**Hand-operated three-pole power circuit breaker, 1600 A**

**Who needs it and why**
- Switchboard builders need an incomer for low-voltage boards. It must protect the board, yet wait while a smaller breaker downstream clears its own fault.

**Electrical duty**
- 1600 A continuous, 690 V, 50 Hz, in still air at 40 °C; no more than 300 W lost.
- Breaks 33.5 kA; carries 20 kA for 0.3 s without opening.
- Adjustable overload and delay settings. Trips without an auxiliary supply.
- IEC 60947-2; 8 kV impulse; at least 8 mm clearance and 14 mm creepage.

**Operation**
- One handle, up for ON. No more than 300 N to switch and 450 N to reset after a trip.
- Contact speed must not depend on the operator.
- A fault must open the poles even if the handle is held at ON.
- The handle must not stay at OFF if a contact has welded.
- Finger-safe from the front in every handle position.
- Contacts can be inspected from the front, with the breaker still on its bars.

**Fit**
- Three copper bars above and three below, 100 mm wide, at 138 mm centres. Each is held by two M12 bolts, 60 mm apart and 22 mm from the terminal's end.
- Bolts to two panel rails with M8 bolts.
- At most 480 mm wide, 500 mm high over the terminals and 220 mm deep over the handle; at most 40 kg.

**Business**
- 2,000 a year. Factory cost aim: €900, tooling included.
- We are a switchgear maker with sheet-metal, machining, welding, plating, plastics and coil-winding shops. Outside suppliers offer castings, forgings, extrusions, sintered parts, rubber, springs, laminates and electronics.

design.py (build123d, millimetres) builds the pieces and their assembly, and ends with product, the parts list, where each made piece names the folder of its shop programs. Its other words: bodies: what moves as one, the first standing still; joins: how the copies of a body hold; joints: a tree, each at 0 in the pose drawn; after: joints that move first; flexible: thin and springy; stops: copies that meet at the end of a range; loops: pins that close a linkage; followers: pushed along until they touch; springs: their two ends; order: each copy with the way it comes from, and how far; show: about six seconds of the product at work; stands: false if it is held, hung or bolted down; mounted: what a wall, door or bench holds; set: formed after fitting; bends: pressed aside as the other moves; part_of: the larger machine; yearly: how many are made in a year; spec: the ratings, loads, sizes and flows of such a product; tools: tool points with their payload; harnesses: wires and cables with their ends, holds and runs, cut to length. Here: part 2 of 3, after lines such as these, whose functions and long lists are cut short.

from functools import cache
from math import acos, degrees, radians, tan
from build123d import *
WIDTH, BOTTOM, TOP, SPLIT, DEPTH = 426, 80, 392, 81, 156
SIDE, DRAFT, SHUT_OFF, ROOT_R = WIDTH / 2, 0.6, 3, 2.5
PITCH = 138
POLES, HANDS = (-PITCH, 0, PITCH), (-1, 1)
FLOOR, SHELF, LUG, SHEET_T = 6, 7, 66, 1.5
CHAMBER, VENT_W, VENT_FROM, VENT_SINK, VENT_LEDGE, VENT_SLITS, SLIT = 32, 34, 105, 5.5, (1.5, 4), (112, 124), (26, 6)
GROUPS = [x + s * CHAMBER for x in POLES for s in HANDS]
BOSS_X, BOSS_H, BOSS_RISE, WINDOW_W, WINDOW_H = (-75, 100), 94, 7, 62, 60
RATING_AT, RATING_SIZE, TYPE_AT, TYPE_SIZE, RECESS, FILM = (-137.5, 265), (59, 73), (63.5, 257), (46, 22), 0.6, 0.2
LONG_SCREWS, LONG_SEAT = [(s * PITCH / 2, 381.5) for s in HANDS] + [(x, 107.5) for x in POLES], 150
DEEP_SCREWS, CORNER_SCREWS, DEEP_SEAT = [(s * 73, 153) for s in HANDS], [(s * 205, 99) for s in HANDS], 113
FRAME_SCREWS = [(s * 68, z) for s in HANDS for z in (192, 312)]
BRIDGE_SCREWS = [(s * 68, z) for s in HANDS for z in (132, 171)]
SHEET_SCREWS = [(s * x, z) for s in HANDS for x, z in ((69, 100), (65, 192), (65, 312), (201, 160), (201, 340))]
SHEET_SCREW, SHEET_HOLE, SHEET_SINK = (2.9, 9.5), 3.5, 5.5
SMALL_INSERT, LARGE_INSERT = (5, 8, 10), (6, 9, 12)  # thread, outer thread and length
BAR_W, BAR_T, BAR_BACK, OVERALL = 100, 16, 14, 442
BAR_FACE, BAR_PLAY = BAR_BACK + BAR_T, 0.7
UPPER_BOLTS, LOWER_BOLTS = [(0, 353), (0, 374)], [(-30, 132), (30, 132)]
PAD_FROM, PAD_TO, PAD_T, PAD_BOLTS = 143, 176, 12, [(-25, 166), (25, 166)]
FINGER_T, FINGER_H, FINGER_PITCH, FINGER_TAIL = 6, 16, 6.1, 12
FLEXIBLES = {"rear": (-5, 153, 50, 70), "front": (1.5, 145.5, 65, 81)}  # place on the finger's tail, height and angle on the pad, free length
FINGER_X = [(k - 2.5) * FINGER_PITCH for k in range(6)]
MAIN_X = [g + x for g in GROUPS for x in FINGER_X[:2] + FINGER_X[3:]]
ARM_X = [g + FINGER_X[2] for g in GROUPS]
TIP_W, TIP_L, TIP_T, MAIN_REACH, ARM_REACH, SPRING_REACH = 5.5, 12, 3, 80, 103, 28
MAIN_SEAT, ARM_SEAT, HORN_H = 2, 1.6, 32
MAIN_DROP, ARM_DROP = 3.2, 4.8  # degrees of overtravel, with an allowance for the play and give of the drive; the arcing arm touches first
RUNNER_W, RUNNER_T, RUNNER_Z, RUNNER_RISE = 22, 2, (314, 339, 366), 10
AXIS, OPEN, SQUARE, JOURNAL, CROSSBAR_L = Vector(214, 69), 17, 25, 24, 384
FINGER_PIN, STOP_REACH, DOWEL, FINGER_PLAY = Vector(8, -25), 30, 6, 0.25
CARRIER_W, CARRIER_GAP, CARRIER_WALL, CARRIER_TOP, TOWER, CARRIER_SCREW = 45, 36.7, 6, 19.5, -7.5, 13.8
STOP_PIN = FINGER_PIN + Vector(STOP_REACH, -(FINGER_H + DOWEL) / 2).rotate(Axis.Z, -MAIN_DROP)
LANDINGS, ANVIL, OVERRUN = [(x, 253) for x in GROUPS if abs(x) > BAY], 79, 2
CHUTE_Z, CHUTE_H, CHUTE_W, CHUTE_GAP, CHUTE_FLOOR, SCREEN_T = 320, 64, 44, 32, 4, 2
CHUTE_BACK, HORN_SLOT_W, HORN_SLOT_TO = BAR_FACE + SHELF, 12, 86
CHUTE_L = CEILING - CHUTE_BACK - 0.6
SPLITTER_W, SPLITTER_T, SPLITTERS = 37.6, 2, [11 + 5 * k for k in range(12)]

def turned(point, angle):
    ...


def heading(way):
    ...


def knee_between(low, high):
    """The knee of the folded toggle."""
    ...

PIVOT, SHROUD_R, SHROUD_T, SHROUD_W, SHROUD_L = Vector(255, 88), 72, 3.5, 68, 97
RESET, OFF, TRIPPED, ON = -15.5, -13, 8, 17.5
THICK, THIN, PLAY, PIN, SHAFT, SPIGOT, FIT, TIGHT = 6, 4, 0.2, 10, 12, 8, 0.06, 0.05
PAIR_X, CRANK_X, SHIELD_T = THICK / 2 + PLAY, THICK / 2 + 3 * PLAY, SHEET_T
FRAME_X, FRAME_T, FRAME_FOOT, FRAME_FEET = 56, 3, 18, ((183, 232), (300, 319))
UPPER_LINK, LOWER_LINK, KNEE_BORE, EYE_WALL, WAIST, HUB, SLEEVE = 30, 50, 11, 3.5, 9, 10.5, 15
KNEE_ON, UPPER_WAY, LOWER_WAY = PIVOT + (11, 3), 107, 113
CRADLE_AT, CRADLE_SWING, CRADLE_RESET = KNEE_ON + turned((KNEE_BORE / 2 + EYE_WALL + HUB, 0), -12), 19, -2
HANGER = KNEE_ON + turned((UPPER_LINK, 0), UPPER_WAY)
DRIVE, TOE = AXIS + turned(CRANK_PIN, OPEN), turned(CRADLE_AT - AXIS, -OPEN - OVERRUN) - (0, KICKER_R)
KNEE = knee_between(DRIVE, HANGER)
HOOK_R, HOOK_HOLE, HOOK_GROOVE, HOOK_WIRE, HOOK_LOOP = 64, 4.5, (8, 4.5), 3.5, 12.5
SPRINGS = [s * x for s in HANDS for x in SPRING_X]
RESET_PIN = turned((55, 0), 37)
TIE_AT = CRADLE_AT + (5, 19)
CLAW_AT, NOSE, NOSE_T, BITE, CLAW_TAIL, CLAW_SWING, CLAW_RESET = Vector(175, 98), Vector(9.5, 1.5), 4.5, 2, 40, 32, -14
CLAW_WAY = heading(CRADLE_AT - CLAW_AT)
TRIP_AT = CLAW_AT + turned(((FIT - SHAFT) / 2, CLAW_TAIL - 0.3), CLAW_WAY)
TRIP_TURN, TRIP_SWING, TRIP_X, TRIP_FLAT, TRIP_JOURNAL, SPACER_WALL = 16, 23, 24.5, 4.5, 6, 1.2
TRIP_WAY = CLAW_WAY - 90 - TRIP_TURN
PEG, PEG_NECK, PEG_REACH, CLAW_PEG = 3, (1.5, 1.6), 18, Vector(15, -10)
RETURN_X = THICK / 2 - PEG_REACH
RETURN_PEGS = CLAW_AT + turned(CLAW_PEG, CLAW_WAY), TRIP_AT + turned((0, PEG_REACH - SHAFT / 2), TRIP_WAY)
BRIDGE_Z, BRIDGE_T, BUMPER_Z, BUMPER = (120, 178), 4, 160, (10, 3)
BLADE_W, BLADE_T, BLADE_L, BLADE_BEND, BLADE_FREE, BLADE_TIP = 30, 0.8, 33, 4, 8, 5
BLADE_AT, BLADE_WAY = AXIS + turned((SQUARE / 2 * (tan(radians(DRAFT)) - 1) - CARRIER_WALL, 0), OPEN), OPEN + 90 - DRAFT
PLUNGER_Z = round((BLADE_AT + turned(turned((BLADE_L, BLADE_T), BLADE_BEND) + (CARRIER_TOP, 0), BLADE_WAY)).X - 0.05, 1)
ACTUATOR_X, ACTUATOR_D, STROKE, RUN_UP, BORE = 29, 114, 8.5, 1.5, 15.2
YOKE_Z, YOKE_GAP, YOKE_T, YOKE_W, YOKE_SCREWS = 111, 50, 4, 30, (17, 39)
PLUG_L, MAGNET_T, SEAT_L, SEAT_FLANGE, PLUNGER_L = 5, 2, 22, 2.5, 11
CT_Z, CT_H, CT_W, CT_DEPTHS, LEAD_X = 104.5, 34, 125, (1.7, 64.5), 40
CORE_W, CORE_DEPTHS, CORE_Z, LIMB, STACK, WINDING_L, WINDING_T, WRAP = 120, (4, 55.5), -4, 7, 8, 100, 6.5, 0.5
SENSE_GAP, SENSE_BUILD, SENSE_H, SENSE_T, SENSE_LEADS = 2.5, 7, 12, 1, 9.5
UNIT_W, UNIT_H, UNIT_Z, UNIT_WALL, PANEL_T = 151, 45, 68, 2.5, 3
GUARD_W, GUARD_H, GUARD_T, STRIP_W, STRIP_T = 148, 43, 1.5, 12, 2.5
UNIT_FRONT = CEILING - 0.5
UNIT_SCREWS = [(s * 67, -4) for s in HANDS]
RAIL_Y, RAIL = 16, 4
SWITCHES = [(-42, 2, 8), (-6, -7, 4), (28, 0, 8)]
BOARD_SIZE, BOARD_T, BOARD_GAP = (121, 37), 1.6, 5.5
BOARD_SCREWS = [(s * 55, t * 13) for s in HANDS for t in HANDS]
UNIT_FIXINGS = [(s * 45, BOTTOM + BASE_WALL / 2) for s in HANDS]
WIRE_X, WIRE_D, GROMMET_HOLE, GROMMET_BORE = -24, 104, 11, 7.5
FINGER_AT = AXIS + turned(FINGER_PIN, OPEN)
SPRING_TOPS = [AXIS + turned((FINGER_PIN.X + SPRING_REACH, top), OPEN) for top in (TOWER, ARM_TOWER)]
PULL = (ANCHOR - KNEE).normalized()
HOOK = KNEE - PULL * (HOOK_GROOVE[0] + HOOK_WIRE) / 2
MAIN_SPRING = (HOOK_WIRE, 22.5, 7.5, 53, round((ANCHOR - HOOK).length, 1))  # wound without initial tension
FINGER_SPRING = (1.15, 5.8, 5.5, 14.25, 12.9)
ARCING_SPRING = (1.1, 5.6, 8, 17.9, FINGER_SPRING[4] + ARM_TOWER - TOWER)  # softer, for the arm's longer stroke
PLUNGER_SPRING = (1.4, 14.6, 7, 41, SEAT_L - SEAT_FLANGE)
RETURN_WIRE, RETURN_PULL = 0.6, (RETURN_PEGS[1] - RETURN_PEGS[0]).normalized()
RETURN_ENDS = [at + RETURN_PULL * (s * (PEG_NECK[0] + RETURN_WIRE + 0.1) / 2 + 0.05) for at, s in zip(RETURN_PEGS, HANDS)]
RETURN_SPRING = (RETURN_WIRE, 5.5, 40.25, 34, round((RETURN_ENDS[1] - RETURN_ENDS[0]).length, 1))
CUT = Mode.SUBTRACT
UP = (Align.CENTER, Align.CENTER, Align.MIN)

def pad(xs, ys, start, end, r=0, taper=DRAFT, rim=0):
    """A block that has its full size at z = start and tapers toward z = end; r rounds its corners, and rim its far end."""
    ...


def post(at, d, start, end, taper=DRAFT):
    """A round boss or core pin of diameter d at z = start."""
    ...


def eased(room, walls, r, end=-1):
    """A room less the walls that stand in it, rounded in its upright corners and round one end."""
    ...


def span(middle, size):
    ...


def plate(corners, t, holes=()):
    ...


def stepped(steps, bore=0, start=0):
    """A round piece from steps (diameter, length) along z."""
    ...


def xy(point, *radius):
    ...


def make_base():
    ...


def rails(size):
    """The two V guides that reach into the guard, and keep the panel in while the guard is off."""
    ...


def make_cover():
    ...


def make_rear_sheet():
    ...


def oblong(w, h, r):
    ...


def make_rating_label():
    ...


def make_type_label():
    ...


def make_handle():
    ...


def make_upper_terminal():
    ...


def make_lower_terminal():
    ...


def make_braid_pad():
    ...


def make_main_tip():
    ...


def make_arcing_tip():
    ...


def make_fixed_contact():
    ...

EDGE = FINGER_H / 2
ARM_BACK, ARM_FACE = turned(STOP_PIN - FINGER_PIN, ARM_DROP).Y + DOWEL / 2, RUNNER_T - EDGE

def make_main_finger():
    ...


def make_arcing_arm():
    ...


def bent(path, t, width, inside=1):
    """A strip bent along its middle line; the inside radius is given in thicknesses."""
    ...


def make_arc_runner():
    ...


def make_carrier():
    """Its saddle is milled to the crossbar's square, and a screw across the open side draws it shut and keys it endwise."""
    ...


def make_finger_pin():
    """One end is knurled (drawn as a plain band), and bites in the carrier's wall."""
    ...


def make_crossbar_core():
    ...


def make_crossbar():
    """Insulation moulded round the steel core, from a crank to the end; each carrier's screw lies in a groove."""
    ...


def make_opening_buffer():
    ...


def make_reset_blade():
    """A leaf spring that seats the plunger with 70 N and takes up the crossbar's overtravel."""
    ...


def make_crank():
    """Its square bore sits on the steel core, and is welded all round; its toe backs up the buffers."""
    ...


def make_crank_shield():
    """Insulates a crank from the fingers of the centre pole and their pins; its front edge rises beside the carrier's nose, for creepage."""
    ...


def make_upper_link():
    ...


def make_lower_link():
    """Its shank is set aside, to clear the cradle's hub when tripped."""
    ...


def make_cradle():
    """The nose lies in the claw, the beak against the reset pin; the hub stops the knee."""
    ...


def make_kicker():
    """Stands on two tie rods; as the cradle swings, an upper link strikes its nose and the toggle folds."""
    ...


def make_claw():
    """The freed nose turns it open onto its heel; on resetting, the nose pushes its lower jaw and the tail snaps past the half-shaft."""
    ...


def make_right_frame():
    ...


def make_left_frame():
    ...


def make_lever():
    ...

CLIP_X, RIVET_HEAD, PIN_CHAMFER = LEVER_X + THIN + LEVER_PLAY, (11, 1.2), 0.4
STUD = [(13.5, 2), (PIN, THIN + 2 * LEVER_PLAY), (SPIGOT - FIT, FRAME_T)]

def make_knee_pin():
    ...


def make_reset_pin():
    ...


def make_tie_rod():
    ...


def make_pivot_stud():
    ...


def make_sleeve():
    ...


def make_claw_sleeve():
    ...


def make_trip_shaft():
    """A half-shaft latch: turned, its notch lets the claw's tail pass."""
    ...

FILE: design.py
def make_trip_lever():
    """Its heel rests on the face of the yoke, and its tail stops on the yoke's edge."""
    toe, edge = Vector(PLUNGER_Z + RUN_UP, ACTUATOR_D) - TRIP_AT, Vector(YOKE_Z + YOKE_GAP + YOKE_T, ACTUATOR_D + YOKE_W / 2) - TRIP_AT
    tail = [xy(turned(edge + step, -TRIP_SWING), r) for step, r in (((-3.5, 12), 6), ((-3.5, 0), 1))]
    leg = [xy(toe + step, r) for step, r in (((-1, 11), 4), ((5, 5), 3), ((0, 0.5), 2), ((0, -4), 2), ((12, -3), 5))]
    corners = [(10, 9.5, 8), (-4, 9.5, 6), *tail, (edge.X, edge.Y + 2.65, 1), (edge.X, edge.Y - 5, 1.5), *leg]
    with BuildPart() as part:
        add(plate(corners, THIN))
        with BuildSketch(Rot(0, 0, TRIP_WAY)):
            Circle((SHAFT + PLAY) / 2)
            with Locations((TRIP_FLAT + 0.1, 0)):
                Rectangle(SHAFT, SHAFT, align=(Align.MIN, Align.CENTER), mode=CUT)
        extrude(amount=THIN, mode=CUT)
    return part.part


def make_trip_sleeve():
    return stepped([(SLEEVE, FRAME_X - 2 * PLAY - TRIP_X - THIN)], SLEEVE - 2 * SPACER_WALL)


TIES = [(s * 54, BRIDGE_Z[0] + 6) for s in HANDS]


def make_bridge():
    """Insulating plate over the flexibles that carries the actuator."""
    holes = (DEEP_SCREWS, 24), (BRIDGE_SCREWS, 5.5), (TIES, 5), ([(ACTUATOR_X, YOKE_Z + z) for z in YOKE_SCREWS], 4.5)
    half = [(74, BRIDGE_Z[0], 3), (74, BRIDGE_Z[1], 3), (6, BRIDGE_Z[1], 2), (6, BUMPER_Z + 7, 2)]
    return plate(half + [(-x, z, r) for x, z, r in half[::-1]], BRIDGE_T, [(at, d) for places, d in holes for at in places])


YOKE_AXIS = ACTUATOR_D - SPLIT - BRIDGE_T


def make_yoke():
    h, top = YOKE_T / 2, YOKE_AXIS + YOKE_W / 2
    with BuildPart() as part:
        add(bent([(-h, top), (-h, h), (YOKE_GAP + h, h), (YOKE_GAP + h, top)], YOKE_T, YOKE_W))
        for x, d in ((-YOKE_T, BORE), (YOKE_GAP, SHAFT)):
            with BuildSketch(Plane.YZ.offset(x)), Locations((YOKE_AXIS, 0)):
                Circle(d / 2)
            extrude(amount=YOKE_T, mode=CUT)
        with BuildSketch(Plane.XZ), Locations([(x, 0) for x in YOKE_SCREWS]):
            Circle(2)  # M4
        extrude(amount=-YOKE_T, mode=CUT)
    return part.part


PLUG = [(18, 2), (BORE + 0.09, YOKE_T + PLUG_L)]
POLE_SEAT = [(15, SEAT_FLANGE), (11, SEAT_L - SEAT_FLANGE)]
PLUNGER_FROM = YOKE_Z + PLUG_L + MAGNET_T + SEAT_L
PLUNGER = [(14.8, PLUNGER_L), (SHAFT - 0.2, PLUNGER_Z - PLUNGER_FROM - PLUNGER_L)]
BOBBIN_D, BOBBIN_FLANGE, COIL_D = 18.5, 2, 29


def make_plug():
    return stepped(PLUG)


def make_pole_seat():
    return stepped(POLE_SEAT)


def make_plunger():
    return stepped(PLUNGER)


def make_bobbin():
    half, r = YOKE_GAP / 2 - 0.25, COIL_D / 2 + 2
    with BuildPart() as part:
        with BuildSketch(Plane.XZ):
            Polygon((BORE / 2, 0), (BOBBIN_D / 2, 0), (BOBBIN_D / 2, half - BOBBIN_FLANGE), (r, half - BOBBIN_FLANGE + 0.4), (r, half), (BORE / 2 + 0.25, half), align=None)
            fillet(vertices().sort_by_distance((BOBBIN_D / 2, half - BOBBIN_FLANGE))[0], 0.8)
            mirror(about=Plane.XZ)
        revolve()
    return part.part


def make_trip_coil():
    length = YOKE_GAP - 2 * BOBBIN_FLANGE - 2
    return stepped([(COIL_D, length)], BOBBIN_D, -length / 2)


def make_ct_core():
    """A U of laminations, which the wound limb closes."""
    x, back, end = CORE_W / 2, CORE_DEPTHS[0], CORE_DEPTHS[1] - LIMB
    half = [(x, back, 3), (x, end), (x - LIMB, end), (x - LIMB, back + LIMB, 1)]
    return Pos(0, 0, CORE_Z - STACK / 2) * plate(half + [(-c[0], *c[1:]) for c in half[::-1]], STACK)


def make_ct_limb():
    with BuildPart() as part, Locations((0, CORE_DEPTHS[1] - LIMB / 2, CORE_Z)):
        Box(CORE_W, LIMB, STACK)
    return part.part


def round_limb(inner, outer):
    """A layer round the front limb of the core."""
    with BuildPart() as part:
        with BuildSketch(Plane.YZ), Locations((CORE_DEPTHS[1] - LIMB / 2, CORE_Z)):
            RectangleRounded(LIMB + 2 * outer, STACK + 2 * outer, outer)
            RectangleRounded(LIMB + 2 * inner, STACK + 2 * inner, inner, mode=CUT) if inner else Rectangle(LIMB, STACK, mode=CUT)
        extrude(amount=WINDING_L / 2, both=True)
    return part.part


def make_ct_wrap():
    return round_limb(0, WRAP)


def make_ct_winding():
    return round_limb(WRAP, WRAP + WINDING_T)


def sense_ring(inset):
    """A ring round the bar that lies on the core."""
    with BuildPart() as part:
        with BuildSketch(Plane.XY.offset(CORE_Z + STACK / 2 + inset)), Locations((0, BAR_BACK + BAR_T / 2)):
            for gap, mode in ((SENSE_GAP + SENSE_BUILD - inset, Mode.ADD), (SENSE_GAP + inset, CUT)):
                RectangleRounded(BAR_W + 2 * gap, BAR_T + 2 * gap, gap, mode=mode)
        extrude(amount=SENSE_H - 2 * inset)
    return part.part


def make_sense_former():
    return sense_ring(SENSE_T)


def make_sense_winding():
    with BuildPart() as part:
        add(sense_ring(0))
        add(make_sense_former(), mode=CUT)
        with Locations((LEAD_X + 5, BAR_FACE + SENSE_GAP + SENSE_BUILD, SENSE_H / 2)):  # gap between its first and last turn
            Box(1, 3 * SENSE_T, SENSE_H / 2, mode=CUT)
    return part.part


def make_ct_body():
    with BuildPart() as part:
        with BuildSketch():
            with Locations((0, sum(CT_DEPTHS) / 2)):
                RectangleRounded(CT_W, CT_DEPTHS[1] - CT_DEPTHS[0], 4)
            with Locations((0, BAR_BACK + BAR_T / 2)):
                Rectangle(BAR_W + 0.6, BAR_T + 0.6, mode=CUT)  # CT window for a bar 100 x 16
        extrude(amount=CT_H / 2, both=True)
        add([make_ct_core(), make_ct_limb(), make_ct_wrap(), make_ct_winding(), sense_ring(0)], mode=CUT)
        add([post((s * (CORE_W - LIMB) / 2, BAR_FACE), 4, -CT_H / 2, CORE_Z - STACK / 2) for s in HANDS], mode=CUT)  # left by the pins that carry the core
        for z, depth in ((CORE_Z, CORE_DEPTHS[1]), (SENSE_LEADS, BAR_FACE + SENSE_BUILD)):  # exits of the leads
            with BuildSketch(Plane.XZ.offset(-CT_DEPTHS[1])), Locations((LEAD_X, z)):
                SlotOverall(6.5, 3)
            extrude(amount=CT_DEPTHS[1] - depth, mode=CUT)
    return part.part


SCREEN_SIZE = (SPLITTER_W + 2, CHUTE_L - 10)
SCREEN_AT = 7.5 + SCREEN_SIZE[1] / 2


@cache
def chute_hollows():
    """Two chambers with grooves for the splitters and a rebate for the screen."""
    with BuildPart() as part:
        for x in (-CHAMBER, CHAMBER):
            add(pad(span(x, CHUTE_GAP), (-1, SPLITTERS[-1] + 4), CHUTE_H, 0))
            add(pad(span(x - NOTCH, HORN_SLOT_W), (SPLITTERS[0], HORN_SLOT_TO), CHUTE_H, 0, ROOT_R))  # the arcing arm's horn swings on into this slot as the crossbar lands
            add(pad(span(x, CHUTE_GAP), (SPLITTERS[0], CHUTE_L - 5), CHUTE_H, CHUTE_FLOOR, ROOT_R, rim=2))
            add(pad(span(x, CHUTE_GAP + 6.5), (-8, 5), CHUTE_H, 0, taper=SHUT_OFF))  # the open side's edges lean, where the mould shuts on itself
            add([pad(span(x, SPLITTER_W + 1.7), span(y, SPLITTER_T + 1.55), CHUTE_H, CHUTE_FLOOR) for y in SPLITTERS])
            add(pad(span(x, SCREEN_SIZE[0] + 0.5), span(SCREEN_AT, SCREEN_SIZE[1] + 0.7), CHUTE_H, CHUTE_H - SCREEN_T, 1))
    return part.part


def make_chute_housing():
    with BuildPart() as part:
        add([pad(span(s * CHAMBER, CHUTE_W), (0, CHUTE_L), CHUTE_H, 0, 1.5) for s in HANDS])
        add([pad(span(0, CHAMBER), span(y, 5), CHUTE_H, 0) for y in (25, 90)])
        fillet([edge for edge in part.edges().group_by(Axis.Z)[1] if 20 < edge.center().Y < 95], 2)
        with Locations([(0, y, CHUTE_H) for y in (0, CHUTE_L)]):  # clears the rounded corners of the case
            Box(PITCH, 2, 2, rotation=(45, 0, 0), mode=CUT)
        add(chute_hollows(), mode=CUT)
    return part.part


# A splitter: the notch straddles the arcing arm, the ears reach the screen
NOTCH, HALF, EAR = FINGER_X[2], SPLITTER_W / 2, CHUTE_H - CHUTE_FLOOR - SCREEN_T - 0.1
SPLITTER = [(-HALF, 0, 1), (NOTCH - 8.5, 0, 1), (NOTCH - 7, 23, 3), (NOTCH, 35, 1.5), (NOTCH + 7, 23, 3), (NOTCH + 10, 0, 1), (HALF, 0, 1),
            (HALF, EAR, 1), (HALF - 5, EAR, 1), (HALF - 5, 44, 2), (5 - HALF, 44, 2), (5 - HALF, EAR, 1), (-HALF, EAR, 1)]
SLIT_Y = [depth - CHUTE_BACK - SCREEN_AT for depth in VENT_SLITS]


def make_splitter():
    return plate(SPLITTER, SPLITTER_T)


def make_screen():
    """A plain baffle over the splitters: the gas turns under it, and leaves by two slits at the back of the vent."""
    with BuildPart() as part:
        with BuildSketch():
            RectangleRounded(*SCREEN_SIZE, 1)
            with Locations([(0, y) for y in SLIT_Y]):
                SlotOverall(*SLIT, mode=CUT)
        extrude(amount=SCREEN_T)
    return part.part


@cache
def unit_hollow():
    """The inside of the trip unit's case."""
    columns = [pad((x - s * 4.5, x + s * 20), span(y, 11), UNIT_FRONT - 8, SPLIT, 4, -DRAFT) for s, (x, y) in zip(HANDS, UNIT_SCREWS)]
    with BuildPart() as part:
        add(eased(pad(span(0, UNIT_W - 2 * UNIT_WALL), span(0, UNIT_H - 2 * UNIT_WALL), UNIT_FRONT, SPLIT + UNIT_WALL, taper=1), columns, 1.2, 0))
        add([post(at, 6.5, UNIT_FRONT - 8, UNIT_FRONT) for at in UNIT_SCREWS], mode=CUT)
        add([post(at, 2.4, UNIT_FRONT, UNIT_FRONT - 8 - UNIT_WALL) for at in UNIT_SCREWS])
        add([post((x, z - UNIT_Z), 3.4, SPLIT + UNIT_WALL, SPLIT) for x, z in UNIT_FIXINGS])
    return part.part


def unit_moulding():
    with BuildPart() as part:
        add(pad(span(0, UNIT_W), span(0, UNIT_H), UNIT_FRONT, SPLIT, 2))
        for s, (x, y) in zip(HANDS, UNIT_SCREWS):  # the screw columns are cored from behind
            add(pad((x - s * 3, x + s * 5.6), span(y, 8), SPLIT, UNIT_FRONT - 8 - UNIT_WALL, 2), mode=CUT)
        add(unit_hollow(), mode=CUT)
    return part.part


def make_trip_case():
    with BuildPart() as part:
        add(unit_moulding())
        with Locations((WIRE_X, UNIT_H / 2, WIRE_D)):  # for the grommet
            Cylinder(GROMMET_HOLE / 2, 4 * UNIT_WALL, rotation=(90, 0, 0), mode=CUT)
    return part.part


def make_trip_panel():
    with BuildPart() as part:
        add(pad(span(0, UNIT_W), span(0, UNIT_H), 0, PANEL_T, 2))
        add([pad(span(x, 11.5), span(y, 2.54 * ways + 4), PANEL_T, 0, 0.5) for x, y, ways in SWITCHES], mode=CUT)
        add([post(at, 3.4, PANEL_T, 0) for at in UNIT_SCREWS], mode=CUT)
        add([post(at, 6.5, 0, -BOARD_GAP) for at in BOARD_SCREWS])
        add([post(at, 2.4, -BOARD_GAP, 1.5) for at in BOARD_SCREWS], mode=CUT)
    return part.part


def make_trip_guard():
    """A clear pane over the setting switches, with a thicker strip for the screw at each end."""
    with BuildPart() as part:
        add(pad(span(0, GUARD_W), span(0, GUARD_H), 0, STRIP_T, 1, 1.5, 0.5))
        add(pad(span(0, GUARD_W - 2 * STRIP_W), span(0, 2 * GUARD_H), STRIP_T, GUARD_T, taper=30), mode=CUT)
        add([post(at, 3.4, STRIP_T, 0) for at in UNIT_SCREWS], mode=CUT)
        extrude(rails(RAIL), amount=STRIP_T, mode=CUT)
    return part.part


def make_trip_board():
    return plate(oblong(*BOARD_SIZE, 1), BOARD_T, [(at, 3.2) for at in BOARD_SCREWS])


def spring(wire, outer, coils, free, fitted):
    return stepped([(outer, fitted)], outer - 2 * wire)


def tension_spring(wire, outer, coils, free, fitted, loop, lean=0, twist=0):
    """Its length is taken to the middle of the hooks' wire; legs that lean in carry hooks smaller than the coil."""
    leg = loop - wire / 6
    with BuildPart() as hook:
        with BuildSketch() as section, Locations((loop / 2, 0)):
            Circle(wire / 2 - 0.05)
        revolve(axis=Axis.Y, revolution_arc=200 - lean)
        extrude(section.sketch, leg - loop / 2 + wire)
    end = Pos(0, 0, loop / 2) * Rot(0, lean, 0) * hook.part
    with BuildPart() as part:
        add(stepped([(outer, fitted - 2 * leg)], outer - 2 * wire, leg))
        add([end, Pos(0, 0, fitted) * Rot(0, 0, twist) * Rot(180, 0, 0) * end])
        Cylinder(outer, fitted, align=UP, mode=Mode.INTERSECT)
    return part.part


def make_main_spring():
    return tension_spring(*MAIN_SPRING, HOOK_LOOP, lean=22)


def make_finger_spring():
    return spring(*FINGER_SPRING)


def make_arcing_spring():
    return spring(*ARCING_SPRING)


def make_plunger_spring():
    return spring(*PLUNGER_SPRING)


def make_return_spring():
    return tension_spring(*RETURN_SPRING, RETURN_SPRING[1] - RETURN_WIRE, twist=90)


def cap_screw(d, length, head):
    with BuildPart() as part:
        add(stepped([(d, length), (head, d)], start=-length))
        with BuildSketch(Plane.XY.offset(d)):
            RegularPolygon(0.4 * d, 6, major_radius=False)
        extrude(amount=-d / 2, mode=CUT)
    return part.part


def pan_screw(d, length, head, high):
    with BuildPart() as part:
        add(stepped([(d, length), (head, high)], start=-length))
        fillet(part.edges().group_by(Axis.Z)[-1], high / 2)
        with BuildSketch(Plane.XY.offset(high)):
            Rectangle(d, d / 5)
            Rectangle(d / 5, d)
        extrude(amount=-high / 2, mode=CUT)
    return part.part


def sunk_screw(d, length, head):
    with BuildPart() as part:
        with BuildSketch(Plane.XZ):
            Polygon((0, 0), (0, -length), (d / 2, -length), (d / 2, (d - head) / 2), (head / 2, 0), align=None)
        revolve()
        with BuildSketch():
            Rectangle(d, d / 5)
            Rectangle(d / 5, d)
        extrude(amount=-d / 3, mode=CUT)
    return part.part


def nut(d, flats, high):
    with BuildPart() as part:
        with BuildSketch():
            RegularPolygon(flats / 2, 6, major_radius=False)
            Circle(d / 2, mode=CUT)
        extrude(amount=high)
    return part.part


def insert(bore, outer, length):
    return stepped([(outer, length)], bore, -length)


def e_clip():
    with BuildPart() as part:
        with BuildSketch():
            Circle(8)
            Circle(4, mode=CUT)
            Rectangle(10, 6.5, align=(Align.MIN, Align.CENTER), mode=CUT)
        extrude(amount=1)
    return part.part


def front(x=0, z=0, depth=0):
    """A piece drawn on its back: its y is up, its z toward the operator."""
    return Location((x, -depth, z), (90, 0, 0))


def side(x, at=Vector(), angle=0):
    """A piece drawn in side view: its x is up, its y toward the operator."""
    return Plane((x, -at.Y, at.X), x_dir=(0, 0, 1), z_dir=(1, 0, 0)).location * Rot(0, 0, angle)


def upright(x, z, depth=0):
    return Location((x, -depth, z), (0, 0, 180))


def point(at, x=0):
    return [x, -at.Y, at.X]


def clamp(x, hand, out=0):
    """On the axis of a carrier's screw, outside its upper (1) or lower (-1) wall."""
    blade = BLADE_T * (x == CHAMBER and hand < 0)
    return front(x, *xy(AXIS + turned((hand * (SQUARE / 2 + CARRIER_WALL - 0.25 + blade + out), CARRIER_SCREW), OPEN))) * Rot(OPEN - 90 * hand, 0, 0)


def pair(x, t):
    """Where two plates begin that stand x either side of the middle."""
    return -x - t, x


FLIP = Rot(180, 0, 0)
RESET_AT = PIVOT + turned(RESET_PIN, -OFF)
BOLTS = [front(x + dx, z, BAR_FACE + SHELF) for x in POLES for dx, z in UPPER_BOLTS + LOWER_BOLTS]
REAR_BOLTS = [front(x + dx, z, BAR_BACK) * FLIP for x in POLES for dx, z in PAD_BOLTS]
FRAME_SEATS = [(*at, SPLIT + t) for places, t in ((FRAME_SCREWS, FRAME_T), (BRIDGE_SCREWS, BRIDGE_T)) for at in places]

if __name__ == "__main__":
    upper, lower, braid_pad, runner, fixed = make_upper_terminal(), make_lower_terminal(), make_braid_pad(), make_arc_runner(), make_fixed_contact()
    finger, arm, main_tip, arcing_tip = make_main_finger(), make_arcing_arm(), make_main_tip(), make_arcing_tip()
    carrier, finger_spring, crank, upper_link = make_carrier(), make_finger_spring(), make_crank(), make_upper_link()
    tie_rod, sleeve, stud, main_spring, clip = make_tie_rod(), make_sleeve(), make_pivot_stud(), make_main_spring(), e_clip()
    core, wrap, winding, ct_body = make_ct_core(), make_ct_wrap(), make_ct_winding(), make_ct_body()
    limb, former, sense = make_ct_limb(), make_sense_former(), make_sense_winding()
    housing, splitter, screen = make_chute_housing(), make_splitter(), make_screen()
    bolt, washer, dowel = cap_screw(8, 25, 13), stepped([(18, 2)], 8.4), make_finger_pin()
    screw, long_screw, unit_screw = cap_screw(5, 12, 8.5), cap_screw(5, 80, 8.5), pan_screw(2.9, 13, 5.5, 2.4)
    shield, lock_washer, sheet_screw = make_crank_shield(), stepped([(9, 1)], 5.3), sunk_screw(*SHEET_SCREW, SHEET_SINK)
    crossbar, arcing_spring, opening_buffer = make_crossbar(), make_arcing_spring(), make_opening_buffer()
    kicker, claw_sleeve, link_pin = make_kicker(), make_claw_sleeve(), stepped([(DOWEL, 14)], start=-7)
    peg = stepped([(PEG, PEG_REACH - PEG_NECK[1] / 2), PEG_NECK, (PEG, 1.2)])
    assembly = Compound(children=[
        front() * make_base(),  # Base-1
        front() * make_cover(),  # Cover-1
        front() * make_rear_sheet(),  # Rear sheet-1
        *[front(*at) * FLIP * sheet_screw for at in SHEET_SCREWS],  # Sheet screw
        *[front(*at, ANVIL) * opening_buffer for at in LANDINGS],  # Opening buffer
        front(*RATING_AT, DEPTH - RECESS) * make_rating_label(),  # Rating label-1
        front(*TYPE_AT, DEPTH + BOSS_RISE - RECESS) * make_type_label(),  # Type label-1
        front(0, *xy(PIVOT)) * Rot(-OFF, 0, 0) * make_handle(),  # Handle-1
        *[front(x, 0, BAR_BACK) * upper for x in POLES],  # Upper terminal
        *[front(x, 0, BAR_BACK) * lower for x in POLES],  # Lower terminal
        *[front(x, 0, BAR_FACE) * braid_pad for x in POLES],  # Braid pad
        *[front(x, AXIS.X + FINGER_PIN.X + MAIN_REACH, BAR_FACE) * fixed for x in GROUPS],  # Fixed contact
        *[side(x, Vector(0, BAR_FACE)) * runner for x in ARM_X],  # Arc runner
        *[side(x - FINGER_T / 2, FINGER_AT, OPEN - MAIN_DROP) * finger for x in MAIN_X],  # Main finger
        *[side(x - FINGER_T / 2, FINGER_AT, OPEN - ARM_DROP) * arm for x in ARM_X],  # Arcing arm
        *[front(x, *xy(FINGER_AT)) * Rot(OPEN - MAIN_DROP, 0, 0) * Pos(0, MAIN_REACH, -EDGE - TIP_T) * main_tip for x in MAIN_X],  # Main tip
        *[front(x, *xy(FINGER_AT)) * Rot(OPEN - ARM_DROP, 0, 0) * Pos(0, ARM_REACH, ARM_FACE - TIP_T) * arcing_tip for x in ARM_X],  # Arcing tip
        *[front(x, AXIS.X + FINGER_PIN.X + ARM_REACH, BAR_FACE + RUNNER_T) * arcing_tip for x in ARM_X],  # Arcing tip
        *[front(x, *xy(SPRING_TOPS[0])) * Rot(OPEN + 180, 0, 0) * finger_spring for x in MAIN_X],  # Finger spring
        *[front(x, *xy(SPRING_TOPS[1])) * Rot(OPEN + 180, 0, 0) * arcing_spring for x in ARM_X],  # Arcing spring
        *[front(x, *xy(AXIS)) * Rot(OPEN, 0, 0) * carrier for x in GROUPS],  # Carrier
        *[side(x, AXIS + turned(at, OPEN)) * Rot(90 - 90 * s, 0, 0) * dowel for at in (FINGER_PIN, STOP_PIN) for x, s in zip(GROUPS, 3 * HANDS)],  # Finger pin
        *[clamp(x, 1, 0.8) * cap_screw(4, 45, 7) for x in GROUPS],  # Carrier screw
        *[clamp(x, s) * stepped([(9, 0.8)], 4.3) for s in HANDS for x in GROUPS],  # Carrier washer
        *[clamp(x, -1, 0.8) * nut(4, 7, 3.2) for x in GROUPS],  # Carrier nut
        side(CHAMBER, BLADE_AT, BLADE_WAY) * make_reset_blade(),  # Reset blade-1
        side(0, AXIS, OPEN) * make_crossbar_core(),  # Crossbar core-1
        *[side(0, AXIS, OPEN) * Rot(0, 90 - 90 * s, 0) * crossbar for s in HANDS],  # Crossbar
        *[side(x, AXIS, OPEN) * crank for x in pair(CRANK_X, THIN)],  # Crank
        *[side(x, AXIS, OPEN) * shield for x in pair(CRANK_X + THIN, SHIELD_T)],  # Crank shield
        side(0, DRIVE) * link_pin,  # Crank pin-1
        side(-THICK / 2, KNEE, heading(DRIVE - KNEE)) * make_lower_link(),  # Lower link-1
        *[side(x, KNEE, heading(HANGER - KNEE)) * upper_link for x in pair(PAIR_X, THIN)],  # Upper link
        side(0, KNEE) * make_knee_pin(),  # Knee pin-1
        side(0, HANGER) * link_pin,  # Hanger pin-1
        side(0, RESET_AT) * make_reset_pin(),  # Reset pin-1
        *[side(x, RESET_AT) * clip for x in pair(CLIP_X, 1)],  # Clip
        side(-THICK / 2, CRADLE_AT) * make_cradle(),  # Cradle-1
        *[side(0, at) * tie_rod for at in (CRADLE_AT, TIE_AT, CLAW_AT)],  # Tie rod
        *[side(x, CRADLE_AT) * kicker for x in pair(PAIR_X, THIN)],  # Kicker
        *[side(x, CRADLE_AT) * sleeve for x in (PLAY - FRAME_X, PAIR_X + THIN)],  # Sleeve
        side(-THICK / 2, CLAW_AT, CLAW_WAY) * make_claw(),  # Claw-1
        *[side(x, CLAW_AT) * claw_sleeve for x in (PLAY - FRAME_X, PAIR_X)],  # Claw sleeve
        side(THICK / 2, RETURN_PEGS[0]) * FLIP * peg,  # Spring peg-1
        side(RETURN_X, TRIP_AT, TRIP_WAY) * Rot(-90, 0, 0) * Pos(0, 0, -SHAFT / 2) * peg,  # Spring peg-2
        side(-FRAME_X) * make_left_frame(),  # Left frame-1
        side(FRAME_X) * make_right_frame(),  # Right frame-1
        side(0, PIVOT, -OFF) * make_lever(),  # Lever-1
        *[side(0, PIVOT) * Rot(90 + 90 * s, 0, 0) * Pos(0, 0, -FRAME_X - sum(length for _, length in STUD)) * stud for s in HANDS],  # Pivot stud
        *[side(x, HOOK, heading(PULL) - 90) * Rot(-90, 0, 0) * main_spring for x in SPRINGS],  # Main spring
        side(0, TRIP_AT, TRIP_WAY) * make_trip_shaft(),  # Trip shaft-1
        side(TRIP_X, TRIP_AT) * make_trip_lever(),  # Trip lever-1
        side(TRIP_X + THIN, TRIP_AT) * make_trip_sleeve(),  # Trip sleeve-1
        side(RETURN_X, RETURN_ENDS[0], heading(RETURN_PULL) - 90) * Rot(-90, 0, 0) * make_return_spring(),  # Return spring-1
        front(0, BUMPER_Z, SPLIT + BRIDGE_T) * FLIP * stepped([BUMPER], start=-BUMPER[1]),  # Bumper-1
        front(0, 0, SPLIT) * make_bridge(),  # Bridge-1
        side(ACTUATOR_X, Vector(YOKE_Z, SPLIT + BRIDGE_T)) * make_yoke(),  # Yoke-1
        upright(ACTUATOR_X, YOKE_Z + YOKE_GAP / 2, ACTUATOR_D) * make_bobbin(),  # Bobbin-1
        upright(ACTUATOR_X, YOKE_Z + YOKE_GAP / 2, ACTUATOR_D) * make_trip_coil(),  # Trip coil-1
        upright(ACTUATOR_X, YOKE_Z - YOKE_T - PLUG[0][1], ACTUATOR_D) * make_plug(),  # Plug-1
        upright(ACTUATOR_X, YOKE_Z + PLUG_L, ACTUATOR_D) * stepped([(15, MAGNET_T)]),  # Magnet-1
        upright(ACTUATOR_X, PLUNGER_FROM - SEAT_L, ACTUATOR_D) * make_pole_seat(),  # Pole seat-1
        upright(ACTUATOR_X, PLUNGER_FROM - SEAT_L + SEAT_FLANGE, ACTUATOR_D) * make_plunger_spring(),  # Plunger spring-1
        upright(ACTUATOR_X, PLUNGER_FROM, ACTUATOR_D) * make_plunger(),  # Plunger-1
        upright(ACTUATOR_X, PLUNGER_FROM + PLUNGER_L + 0.75, ACTUATOR_D) * Torus(6.5, 0.75),  # Buffer-1
        *[upright(x, CT_Z) * core for x in POLES],  # CT core
        *[upright(x, CT_Z) * limb for x in POLES],  # CT limb
        *[upright(x, CT_Z) * wrap for x in POLES],  # CT wrap
        *[upright(x, CT_Z) * winding for x in POLES],  # CT winding
        *[upright(x, CT_Z) * former for x in POLES],  # Sense former
        *[upright(x, CT_Z) * sense for x in POLES],  # Sense winding
        *[upright(x, CT_Z) * ct_body for x in POLES],  # CT body
        *[upright(x, CHUTE_Z, CHUTE_BACK) * housing for x in POLES],  # Chute housing
        *[front(x, CHUTE_Z + CHUTE_FLOOR, CHUTE_BACK + y - SPLITTER_T / 2) * splitter for x in GROUPS for y in SPLITTERS],  # Splitter
        *[upright(x, CHUTE_Z + CHUTE_H - SCREEN_T, CHUTE_BACK + SCREEN_AT) * screen for x in GROUPS],  # Screen
        front(0, UNIT_Z) * make_trip_case(),  # Trip case-1
        upright(WIRE_X, UNIT_Z + UNIT_H / 2 - 4.9, WIRE_D) * stepped([(15, 1.5), (GROMMET_HOLE, 3), (15, 1.5)], GROMMET_BORE),  # Grommet-1
        front(0, UNIT_Z, UNIT_FRONT) * make_trip_panel(),  # Trip panel-1
        front(0, UNIT_Z, UNIT_FRONT + PANEL_T) * make_trip_guard(),  # Trip guard-1
        front(0, UNIT_Z, UNIT_FRONT - BOARD_GAP - BOARD_T) * make_trip_board(),  # Trip board-1
        *[at * washer for at in BOLTS + REAR_BOLTS],  # Conical washer
        *[at * Pos(0, 0, 2) * bolt for at in BOLTS],  # Terminal bolt
        *[at * Pos(0, 0, 2) * cap_screw(8, 30, 13) for at in REAR_BOLTS],  # Pad bolt
        *[front(*at, SPLIT) * insert(*SMALL_INSERT) for at in FRAME_SCREWS + BRIDGE_SCREWS + LONG_SCREWS],  # Small insert
        *[front(*at, SPLIT) * insert(*LARGE_INSERT) for at in DEEP_SCREWS + CORNER_SCREWS],  # Large insert
        *[front(*seat) * lock_washer for seat in FRAME_SEATS + [(*at, LONG_SEAT) for at in LONG_SCREWS]],  # Lock washer
        *[front(x, z, d + 1) * screw for x, z, d in FRAME_SEATS],  # Frame screw
        *[front(*at, LONG_SEAT + 1) * long_screw for at in LONG_SCREWS],  # Long screw
        *[front(*at, DEEP_SEAT) * stepped([(14, 1.5)], 6.4) for at in DEEP_SCREWS + CORNER_SCREWS],  # Cover washer
        *[front(*at, DEEP_SEAT + 1.5) * pan_screw(6, 45, 12, 4.6) for at in DEEP_SCREWS + CORNER_SCREWS],  # Cover screw
        *[front(ACTUATOR_X, YOKE_Z + z, SPLIT) * FLIP * pan_screw(4, 8, 8, 3.1) for z in YOKE_SCREWS],  # Yoke screw
        *[front(*at, SPLIT + UNIT_WALL) * unit_screw for at in UNIT_FIXINGS],  # Unit screw
        *[front(x, UNIT_Z + y, UNIT_FRONT + PANEL_T + STRIP_T) * unit_screw for x, y in UNIT_SCREWS],  # Unit screw
        *[front(x, UNIT_Z + y, UNIT_FRONT - BOARD_GAP - BOARD_T) * FLIP * pan_screw(3, 8, 5.7, 2.5) for x, y in BOARD_SCREWS],  # Board screw
    ])

CREAM, ZINC, SILVER, BLACK = "#dcdac4 plastic", "zinc steel", "silver", "blackened steel"
MADE = {
    ("SMC", CREAM): ["Base", "Cover"],
    ("BMC", "#8a8a80 plastic"): ["Carrier", "Chute housing"],
    ("PA6-GF30 V0", "#9a5c1e plastic"): ["Handle"],
    ("PA6-GF30 V0", "black plastic"): ["Bobbin"],
    ("PC-ABS V0", "black plastic"): ["Trip case", "Trip panel"],
    ("PC V0", "clear"): ["Trip guard"],
    ("rubber HNBR", "black rubber"): ["Opening buffer"],
    ("FR4", "#202428 plastic"): ["Trip board"],
    ("polyester film", "#d4d6e6 plastic"): ["Rating label"],
    ("polyester film", "white plastic"): ["Type label"],
    ("GPO-3 laminate", "#a03c30 plastic"): ["Rear sheet", "Bridge", "Crank shield", "Sense former"],
    ("vulcanised fibre", "#7a6840 plastic"): ["Screen"],
    ("copper ETP", SILVER): ["Upper terminal", "Lower terminal", "Braid pad", "Arc runner"],
    ("copper ETP", "copper"): ["Main finger", "Arcing arm"],
    ("silver contact AgNi", SILVER): ["Main tip"],
    ("silver contact AgSnO2", SILVER): ["Fixed contact"],
    ("tungsten-copper contact", "copper"): ["Arcing tip"],
    ("structural steel S355", ZINC): ["Left frame", "Right frame", "Trip lever", "Crossbar core", "Crank"],
    ("wear steel 450 HB", ZINC): ["Upper link", "Lower link", "Kicker"],
    ("stainless steel 304", "steel"): ["Finger pin"],
    ("steel DC01", ZINC): ["Splitter"],
    ("mild steel S235", ZINC): ["Sleeve", "Claw sleeve", "Trip sleeve", "Pivot stud", "Yoke", "Plug", "Pole seat", "Plunger"],
    ("alloy steel 42CrMo4", BLACK): ["Lever", "Cradle", "Claw", "Trip shaft", "Knee pin", "Reset pin", "Tie rod"],
    ("spring steel", BLACK): ["Main spring", "Finger spring", "Arcing spring", "Plunger spring", "Return spring", "Reset blade"],
    ("electrical steel M400-50A", "steel"): ["CT core", "CT limb"],
    ("insulation winding", "#d8b060 plastic"): ["CT wrap"],
    ("copper winding", "copper"): ["CT winding", "Sense winding", "Trip coil"],
    ("cast epoxy", "#5a2a1e plastic"): ["CT body", "Crossbar"],
}
BOUGHT = {
    "Terminal bolt": "ISO4762 M8x25", "Pad bolt": "ISO4762 M8x30", "Frame screw": "ISO4762 M5x12", "Carrier screw": "ISO4762 M4x45", "Cover screw": "ISO7045 M6x45",
    "Carrier washer": "ISO7089 M4", "Carrier nut": "ISO4032 M4", "Yoke screw": "ISO7045 M4x8", "Unit screw": "TAPPING 2.9x13", "Board screw": "TAPPING 3x8",
    "Clip": "DIN6799 8", "Buffer": "ORING 11.5x1.5", "Bumper": "FOOT 10x3",
}
SPRING_WASHERS = {
    "Conical washer": "conical spring washer DIN 6796, 8.4 x 18 x 2", "Cover washer": "conical spring washer DIN 6796, 6.4 x 14 x 1.5",
    "Lock washer": "serrated safety washer 5.3 x 9 x 1",
}


def tapping_insert(bore, outer, length, pitch):
    threads = [{"male": male, "d": d, "pitch": p, "from": [0, 0, 0], "to": [0, 0, -length]} for male, d, p in ((False, bore, pitch), (True, outer, -1))]
    return {"bought": f"self-tapping threaded insert M{bore}, {outer} x {length}", "material": "steel", "finish": ZINC, "threads": threads}


def copies(name, last, first=1):
    return [f"{name}-{k}" for k in range(first, last + 1)]


def put(what, way=None, travel=100):
    return {"put": what if isinstance(what, list) else [what], **({"from": way, "travel": travel} if way else {})}


def formed(what, how="wound"):
    return {"put": [what], "in_place": how}


def slip(what, move):
    """Laid in from the front, then slid home."""
    return {"put": [what], "path": [move, [0, -100, 0]]}


def hinge(name, on, at, x=0, sense=1, **more):
    return {"name": name, "type": "hinge", "on": on, "moves": name, "at": point(at, x), "axis": [sense, 0, 0], **more}


AHEAD, BEHIND, ABOVE, BELOW, LEFT, RIGHT = [0, -1, 0], [0, 1, 0], [0, 0, 1], [0, 0, -1], [-1, 0, 0], [1, 0, 0]

LIFT, DROP, ALONG, AGAINST = (point(turned(way, OPEN)) for way in ((0, 1), (0, -1), (1, 0), (-1, 0)))
FINGERS = list(zip(range(1, 37), copies("Main finger", 30) + copies("Arcing arm", 6), copies("Main tip", 30) + copies("Arcing tip", 6), MAIN_X + ARM_X))
CONTACT_SPRINGS = copies("Finger spring", 30) + copies("Arcing spring", 6)
CLOSED = round(heading(HANGER - KNEE_ON) - heading(HANGER - KNEE), 2)
THROW = ON - OFF
SEATS = [FINGER_AT + turned((SPRING_REACH, EDGE - seat), OPEN - drop) for seat, drop in ((MAIN_SEAT, MAIN_DROP), (ARM_SEAT, ARM_DROP))]
FALLEN = CRADLE_AT + turned(HANGER - CRADLE_AT, -CRADLE_SWING)
COLLAPSED = round(heading(FALLEN - knee_between(DRIVE, FALLEN)) + CRADLE_SWING - heading(HANGER - KNEE), 2)


def group_of(x):
    return 1 + min(range(6), key=lambda k: abs(GROUPS[k] - x))


def pole_groups(n):
    """The sub-assemblies of one pole."""
    two = lambda name, skip=0: copies(name, 2 * n + skip, 2 * n - 1 + skip)
    numbers, fingers, tips, _ = map(list, zip(*[f for f in sorted(FINGERS, key=lambda f: f[3]) if (group_of(f[3]) + 1) // 2 == n]))
    return [
        {"group": f"line {n}", "steps": [put(f"Upper terminal-{n}"), put(two("Fixed contact") + two("Arc runner"), AHEAD), put(two("Arcing tip", 6), AHEAD)]},
        {"group": f"sensor {n}", "steps": [put(f"Sense former-{n}"), formed(f"Sense winding-{n}")]},
        {"group": f"transformer {n}", "steps": [
            put(f"CT limb-{n}"), formed(f"CT wrap-{n}"), formed(f"CT winding-{n}"), put(f"CT core-{n}", BEHIND), put(f"@sensor {n}", ABOVE), formed(f"CT body-{n}", "poured")]},
        *[{"group": f"finger {k}", "steps": [put(finger), put(tip, DROP)]} for k, finger, tip in zip(numbers, fingers, tips)],
        {"group": f"pole {n}", "steps": [  # the leads are welded to the pad one after another, each with a free side for the electrode
            put(f"Braid pad-{n}"), *[put(f"@finger {k}", AHEAD) for k in numbers], put([CONTACT_SPRINGS[k - 1] for k in numbers], LIFT), put(two("Carrier"), LIFT),
            *[put([pivot, stop], way) for pivot, stop, way in zip(two("Finger pin"), two("Finger pin", 6), (LEFT, RIGHT))]]},
        {"group": f"chute {n}", "steps": [put(f"Chute housing-{n}"), put(copies("Splitter", 24 * n, 24 * n - 23), ABOVE), put(two("Screen"), ABOVE)]},
    ]


def leads(on, at, out=AHEAD, row=RIGHT, **more):
    return {"on": on, "by": "solder", "at": at, "out": out, "row": row, "pitch": 2.5, **more}


LEAD_Z, LOOM = CT_Z + 8, Vector(BRIDGE_Z[0] + 2, SPLIT + BRIDGE_T + 2.6)
HARNESS = {
    "name": "Trip circuit", "after": "Grommet-1",
    "ends": {"unit": {"board": "Trip board-1", "ref": "J1", "fitted_in_place": True}, "coil": leads("Trip coil-1", [ACTUATOR_X - COIL_D / 2, -ACTUATOR_D, YOKE_Z + 24], LEFT, ABOVE),
             **{f"ct{n}": leads(f"CT winding-{n}", [x - LEAD_X, -CORE_DEPTHS[1] - WRAP - WINDING_T, CT_Z + CORE_Z]) for n, x in enumerate(POLES, 1)},
             **{f"sense{n}": leads(f"Sense winding-{n}", [x - LEAD_X, -BAR_FACE - SENSE_GAP - SENSE_BUILD, CT_Z + SENSE_LEADS], after=f"Sense winding-{n}") for n, x in enumerate(POLES, 1)}},
    "holds": {**{name: {"tie": "Bridge-1", "at": point(LOOM, x), "along": RIGHT} for name, (x, _) in zip(("left", "right"), TIES)},
              "dab": {"by": "glue", "on": "CT body-1", "at": [-PITCH - 14, -CT_DEPTHS[1] - 2.2, CT_Z + 14], "along": RIGHT},
              "fork": {"at": [WIRE_X, -WIRE_D, CT_Z + 4], "along": BELOW}},
    "runs": [["ct1", 40, "dab"], ["sense1", 60, "dab"], ["dab", 110, [-95, -SPLIT - 3, LEAD_Z], [-72, -SPLIT - 3, LEAD_Z], "left"], ["left", 42, "fork"],
             *[[end, length, [-34, -WIRE_D + 6, LOOM.X], "fork"] for end, length in (("ct2", 65), ("sense2", 95))], ["coil", 55, "fork"],
             *[[end, length, [84, -SPLIT - 3, LEAD_Z], [72, -SPLIT - 3, LEAD_Z], "right"] for end, length in (("ct3", 65), ("sense3", 85))],
             ["right", 95, [ACTUATOR_X, -LOOM.Y - 5, LOOM.X + 1], [0, -LOOM.Y - 6, LOOM.X + 2], "fork"],
             {"via": ["fork", 105, [WIRE_X, -WIRE_D, UNIT_Z + UNIT_H / 2 - 6], "unit"], "cover": "sleeve"}],
    "wires": [[f"{net}{n}", f"ct{n}.{k}", f"unit.{2 * n - 2 + k}", f"AWG22 silicone {colour if k == 1 else 'white'}", 0.5]
              for n, colour in enumerate(("brown", "black", "grey"), 1) for k, net in enumerate("AB", 1)]
    + [["+24V", "coil.1", "unit.7", "AWG22 silicone red", 2], ["COIL", "coil.2", "unit.8", "AWG22 silicone blue", 2]]
    + [[net, f"sense{n}.{k}", f"unit.{2 * n + 6 + k}", f"AWG26 silicone {colour if k == 1 else 'violet'}", 0.01]  # twisted pairs
       for n, colour in enumerate(("brown", "black", "grey"), 1) for k, net in enumerate((f"SENSE{n}", "MID"), 1)],
}


def flexible(k, finger, x, layer):
    (rise, z, angle, length), pole, way = FLEXIBLES[layer], (group_of(x) + 1) // 2, OPEN - (MAIN_DROP if x in MAIN_X else ARM_DROP)
    foot = Vector(z, BAR_FACE + PAD_T)
    return {"name": f"Finger {k} {layer} lead", "after": f"@finger {k}",
            "ends": {"pad": {"on": f"Braid pad-{pole}", "by": "weld", "at": point(foot, x), "out": point(turned((1, 0), angle))},
                     "tail": {"on": finger, "by": "weld", "at": point(FINGER_AT + turned((-FINGER_TAIL, rise), way), x), "out": point(turned((-1, 0), way))}},
            "runs": [["pad", length, "tail"]], "wires": [[f"L{pole}", "pad.1", "tail.1", "16 mm2 PTFE flex orange", 67]]}


def three(group):
    return [f"@{group} {n}" for n in (1, 2, 3)]


product = {
    "name": "Three-pole 1600 A moulded-case circuit breaker",
    "yearly": 2000,
    "pieces": {
        **{name: {"folder": name.lower().replace(" ", "_"), "material": material, "finish": finish, "set": name == "Pivot stud", "flexible": name == "Reset blade"}
           for (material, finish), names in MADE.items() for name in names},
        **{name: {"bought": size} for name, size in BOUGHT.items()},
        "Long screw": {"bought": "ISO4762 M5x80", "finish": BLACK},
        **{name: {"bought": size, "material": "spring steel", "finish": ZINC} for name, size in SPRING_WASHERS.items()},
        "Small insert": tapping_insert(*SMALL_INSERT, 0.8), "Large insert": tapping_insert(*LARGE_INSERT, 1),
        **{name: {"bought": "hardened dowel pin ISO 8734, 6 x 14", "material": "bearing steel 100Cr6", "finish": "steel"} for name in ("Crank pin", "Hanger pin")},
        "Sheet screw": {"bought": "countersunk tapping screw ISO 7050, 2.9 x 9.5", "material": "steel", "finish": ZINC,
                        "threads": [{"male": True, "d": SHEET_SCREW[0], "pitch": -1.1, "from": [0, 0, -SHEET_T], "to": [0, 0, -SHEET_SCREW[1]]}]},
        "Spring peg": {"bought": "grooved pin with neck DIN 1469, 3 x 20", "material": "steel", "finish": ZINC},
        "Magnet": {"bought": "disc magnet 15 x 2, Sm2Co17, Hcj 1900 kA/m", "material": "magnet SmCo", "finish": "steel"},
        "Grommet": {"bought": "rubber grommet, bore 7.5, for an 11 hole in a 3 mm wall", "material": "rubber EPDM", "finish": "black rubber"},
    },
    "bodies": {
        "case": ["Base-1"],
        "handle": ["Lever-1", "Handle-1", "Reset pin-1", "Clip-1", "Clip-2"],
        "cradle": ["Cradle-1"],
        "toggle": ["Upper link-1", "Upper link-2", "Knee pin-1", "Hanger pin-1"],
        "lower link": ["Lower link-1"],
        "crossbar": ["Crossbar-1", "Crossbar-2", "Crossbar core-1", "Crank-1", "Crank-2", "Crank pin-1", "Reset blade-1", *copies("Crank shield", 2),
                     *copies("Carrier", 6), *copies("Carrier screw", 6), *copies("Carrier washer", 12), *copies("Carrier nut", 6), *copies("Finger pin", 12)],
        "claw": ["Claw-1", "Spring peg-1"],
        "latch": ["Trip shaft-1", "Trip lever-1", "Trip sleeve-1", "Spring peg-2"],
        "plunger": ["Plunger-1", "Buffer-1"],
        **{f"finger {k}": [finger, tip] for k, finger, tip, _ in FINGERS},
    },
    "joins": [
        ["Rating label-1", "Cover-1", "glue"], ["Type label-1", "Cover-1", "glue"], *[[name, "Cover-1", "press"] for name in copies("Opening buffer", 4)],
        ["Handle-1", "Lever-1", "press"],  # its shroud is wider than the window, so the cover keeps it on the tang
        # contacts and runners are silver-brazed one by one by induction, not soft-soldered
        *[[f"{name}-{k}", f"Upper terminal-{(k + 1) // 2}", "solder"] for name in ("Fixed contact", "Arc runner") for k in range(1, 7)],
        *[[f"Arcing tip-{k + 6}", f"Arc runner-{k}", "solder"] for k in range(1, 7)],
        *[[tip, finger, "solder"] for _, finger, tip, _ in FINGERS],
        *[[f"Finger pin-{k + skip}", f"Carrier-{k}", "press"] for k in range(1, 7) for skip in (0, 6)],
        *[["Crank pin-1", crank, "press"] for crank in copies("Crank", 2)],
        *[[f"{name} pin-1", upper, "press"] for name in ("Knee", "Hanger") for upper in copies("Upper link", 2)],
        *[[crank, "Crossbar core-1", "weld"] for crank in copies("Crank", 2)],  # TIG fillet of 2.5 round the outer face; the epoxy is cast over it
        *[[f"Crank shield-{k}", f"Crank-{k}", "glue"] for k in (1, 2)],  # epoxy seals the creepage path along the crossbar
        *[[f"Carrier screw-{k}", f"Carrier nut-{k}", "glue"] for k in range(1, 7)], *[[screw, "Yoke-1", "glue"] for screw in copies("Yoke screw", 2)],  # thread lock
        *[[half, "Crossbar core-1", "overmould"] for half in copies("Crossbar", 2)], ["Spring peg-1", "Claw-1", "press"], ["Spring peg-2", "Trip shaft-1", "press"],
        ["Bumper-1", "Bridge-1", "glue"], ["Grommet-1", "Trip case-1", "snap"],
        *[[rod, frame, "press"] for rod in copies("Tie rod", 3) for frame in ("Left frame-1", "Right frame-1")],
        ["Pivot stud-1", "Left frame-1", "stake"], ["Pivot stud-2", "Right frame-1", "stake"],
        ["Plug-1", "Yoke-1", "press"], ["Magnet-1", "Plug-1", "magnet"], ["Magnet-1", "Pole seat-1", "magnet"],
        # tape and wire are wound on and set in varnish or resin, and the transformers' bodies are cast
        ["Trip coil-1", "Bobbin-1", "glue"],
        *[[f"{one}-{n}", f"{other}-{n}", how] for n in (1, 2, 3) for one, other, how in (
            ("CT wrap", "CT limb", "glue"), ("CT winding", "CT wrap", "glue"), ("CT limb", "CT core", "glue"), ("Sense winding", "Sense former", "glue"), ("Sense winding", "CT core", "glue"),
            ("CT body", "CT core", "overmould"), ("CT body", "CT limb", "overmould"), ("CT body", "CT winding", "overmould"), ("CT body", "Sense winding", "overmould"))],
    ],
    "joints": [
        # Below OFF the reset pin itself pushes the cradle past the latch, and the toggle folds 2 degrees beyond its range
        hinge("handle", "case", PIVOT, sense=-1, range=[RESET - OFF, THROW], after={"cradle": CRADLE_RESET, "claw": CLAW_RESET, "toggle": 0}),
        hinge("cradle", "case", CRADLE_AT, sense=-1, range=[CRADLE_RESET, CRADLE_SWING], holds_by=["Claw-1", "Cradle-1"],
              after={"handle": TRIPPED - OFF, "toggle": COLLAPSED, "latch": TRIP_TURN, "claw": CLAW_SWING}),
        hinge("toggle", "cradle", HANGER, range=[0, CLOSED], after={"handle": THROW, "cradle": 0}),
        hinge("lower link", "toggle", KNEE),
        hinge("crossbar", "case", AXIS),
        hinge("claw", "case", CLAW_AT, range=[CLAW_RESET, CLAW_SWING], holds_by=["Trip shaft-1", "Claw-1"],
              after={"handle": TRIPPED - OFF, "toggle": COLLAPSED, "latch": TRIP_TURN, "cradle": CRADLE_SWING}),
        hinge("latch", "case", TRIP_AT, range=[0, TRIP_SWING]),
        # The magnet holds the plunger on the pole seat until the coil is pulsed, and the reset blade pushes it back
        {"name": "plunger", "type": "slide", "on": "case", "moves": "plunger", "at": [ACTUATOR_X, -ACTUATOR_D, PLUNGER_FROM], "axis": ABOVE, "range": [0, STROKE],
         "after": {"handle": THROW, "toggle": CLOSED, "cradle": 0}},
        *[hinge(f"finger {k}", "crossbar", FINGER_AT, x, range=[0, MAIN_DROP if x in MAIN_X else ARM_DROP]) for k, _, _, x in FINGERS],
    ],
    "loops": [{"between": ["lower link", "crossbar"], "at": point(DRIVE), "axis": RIGHT}],
    "followers": [{"joint": "latch", "between": ["Trip lever-1", "Plunger-1"], "toward": -1}]
    + [{"joint": f"finger {k}", "between": [tip, f"Fixed contact-{group_of(x)}" if x in MAIN_X else f"Arcing tip-{group_of(x) + 6}"], "toward": -1} for k, _, tip, x in FINGERS],
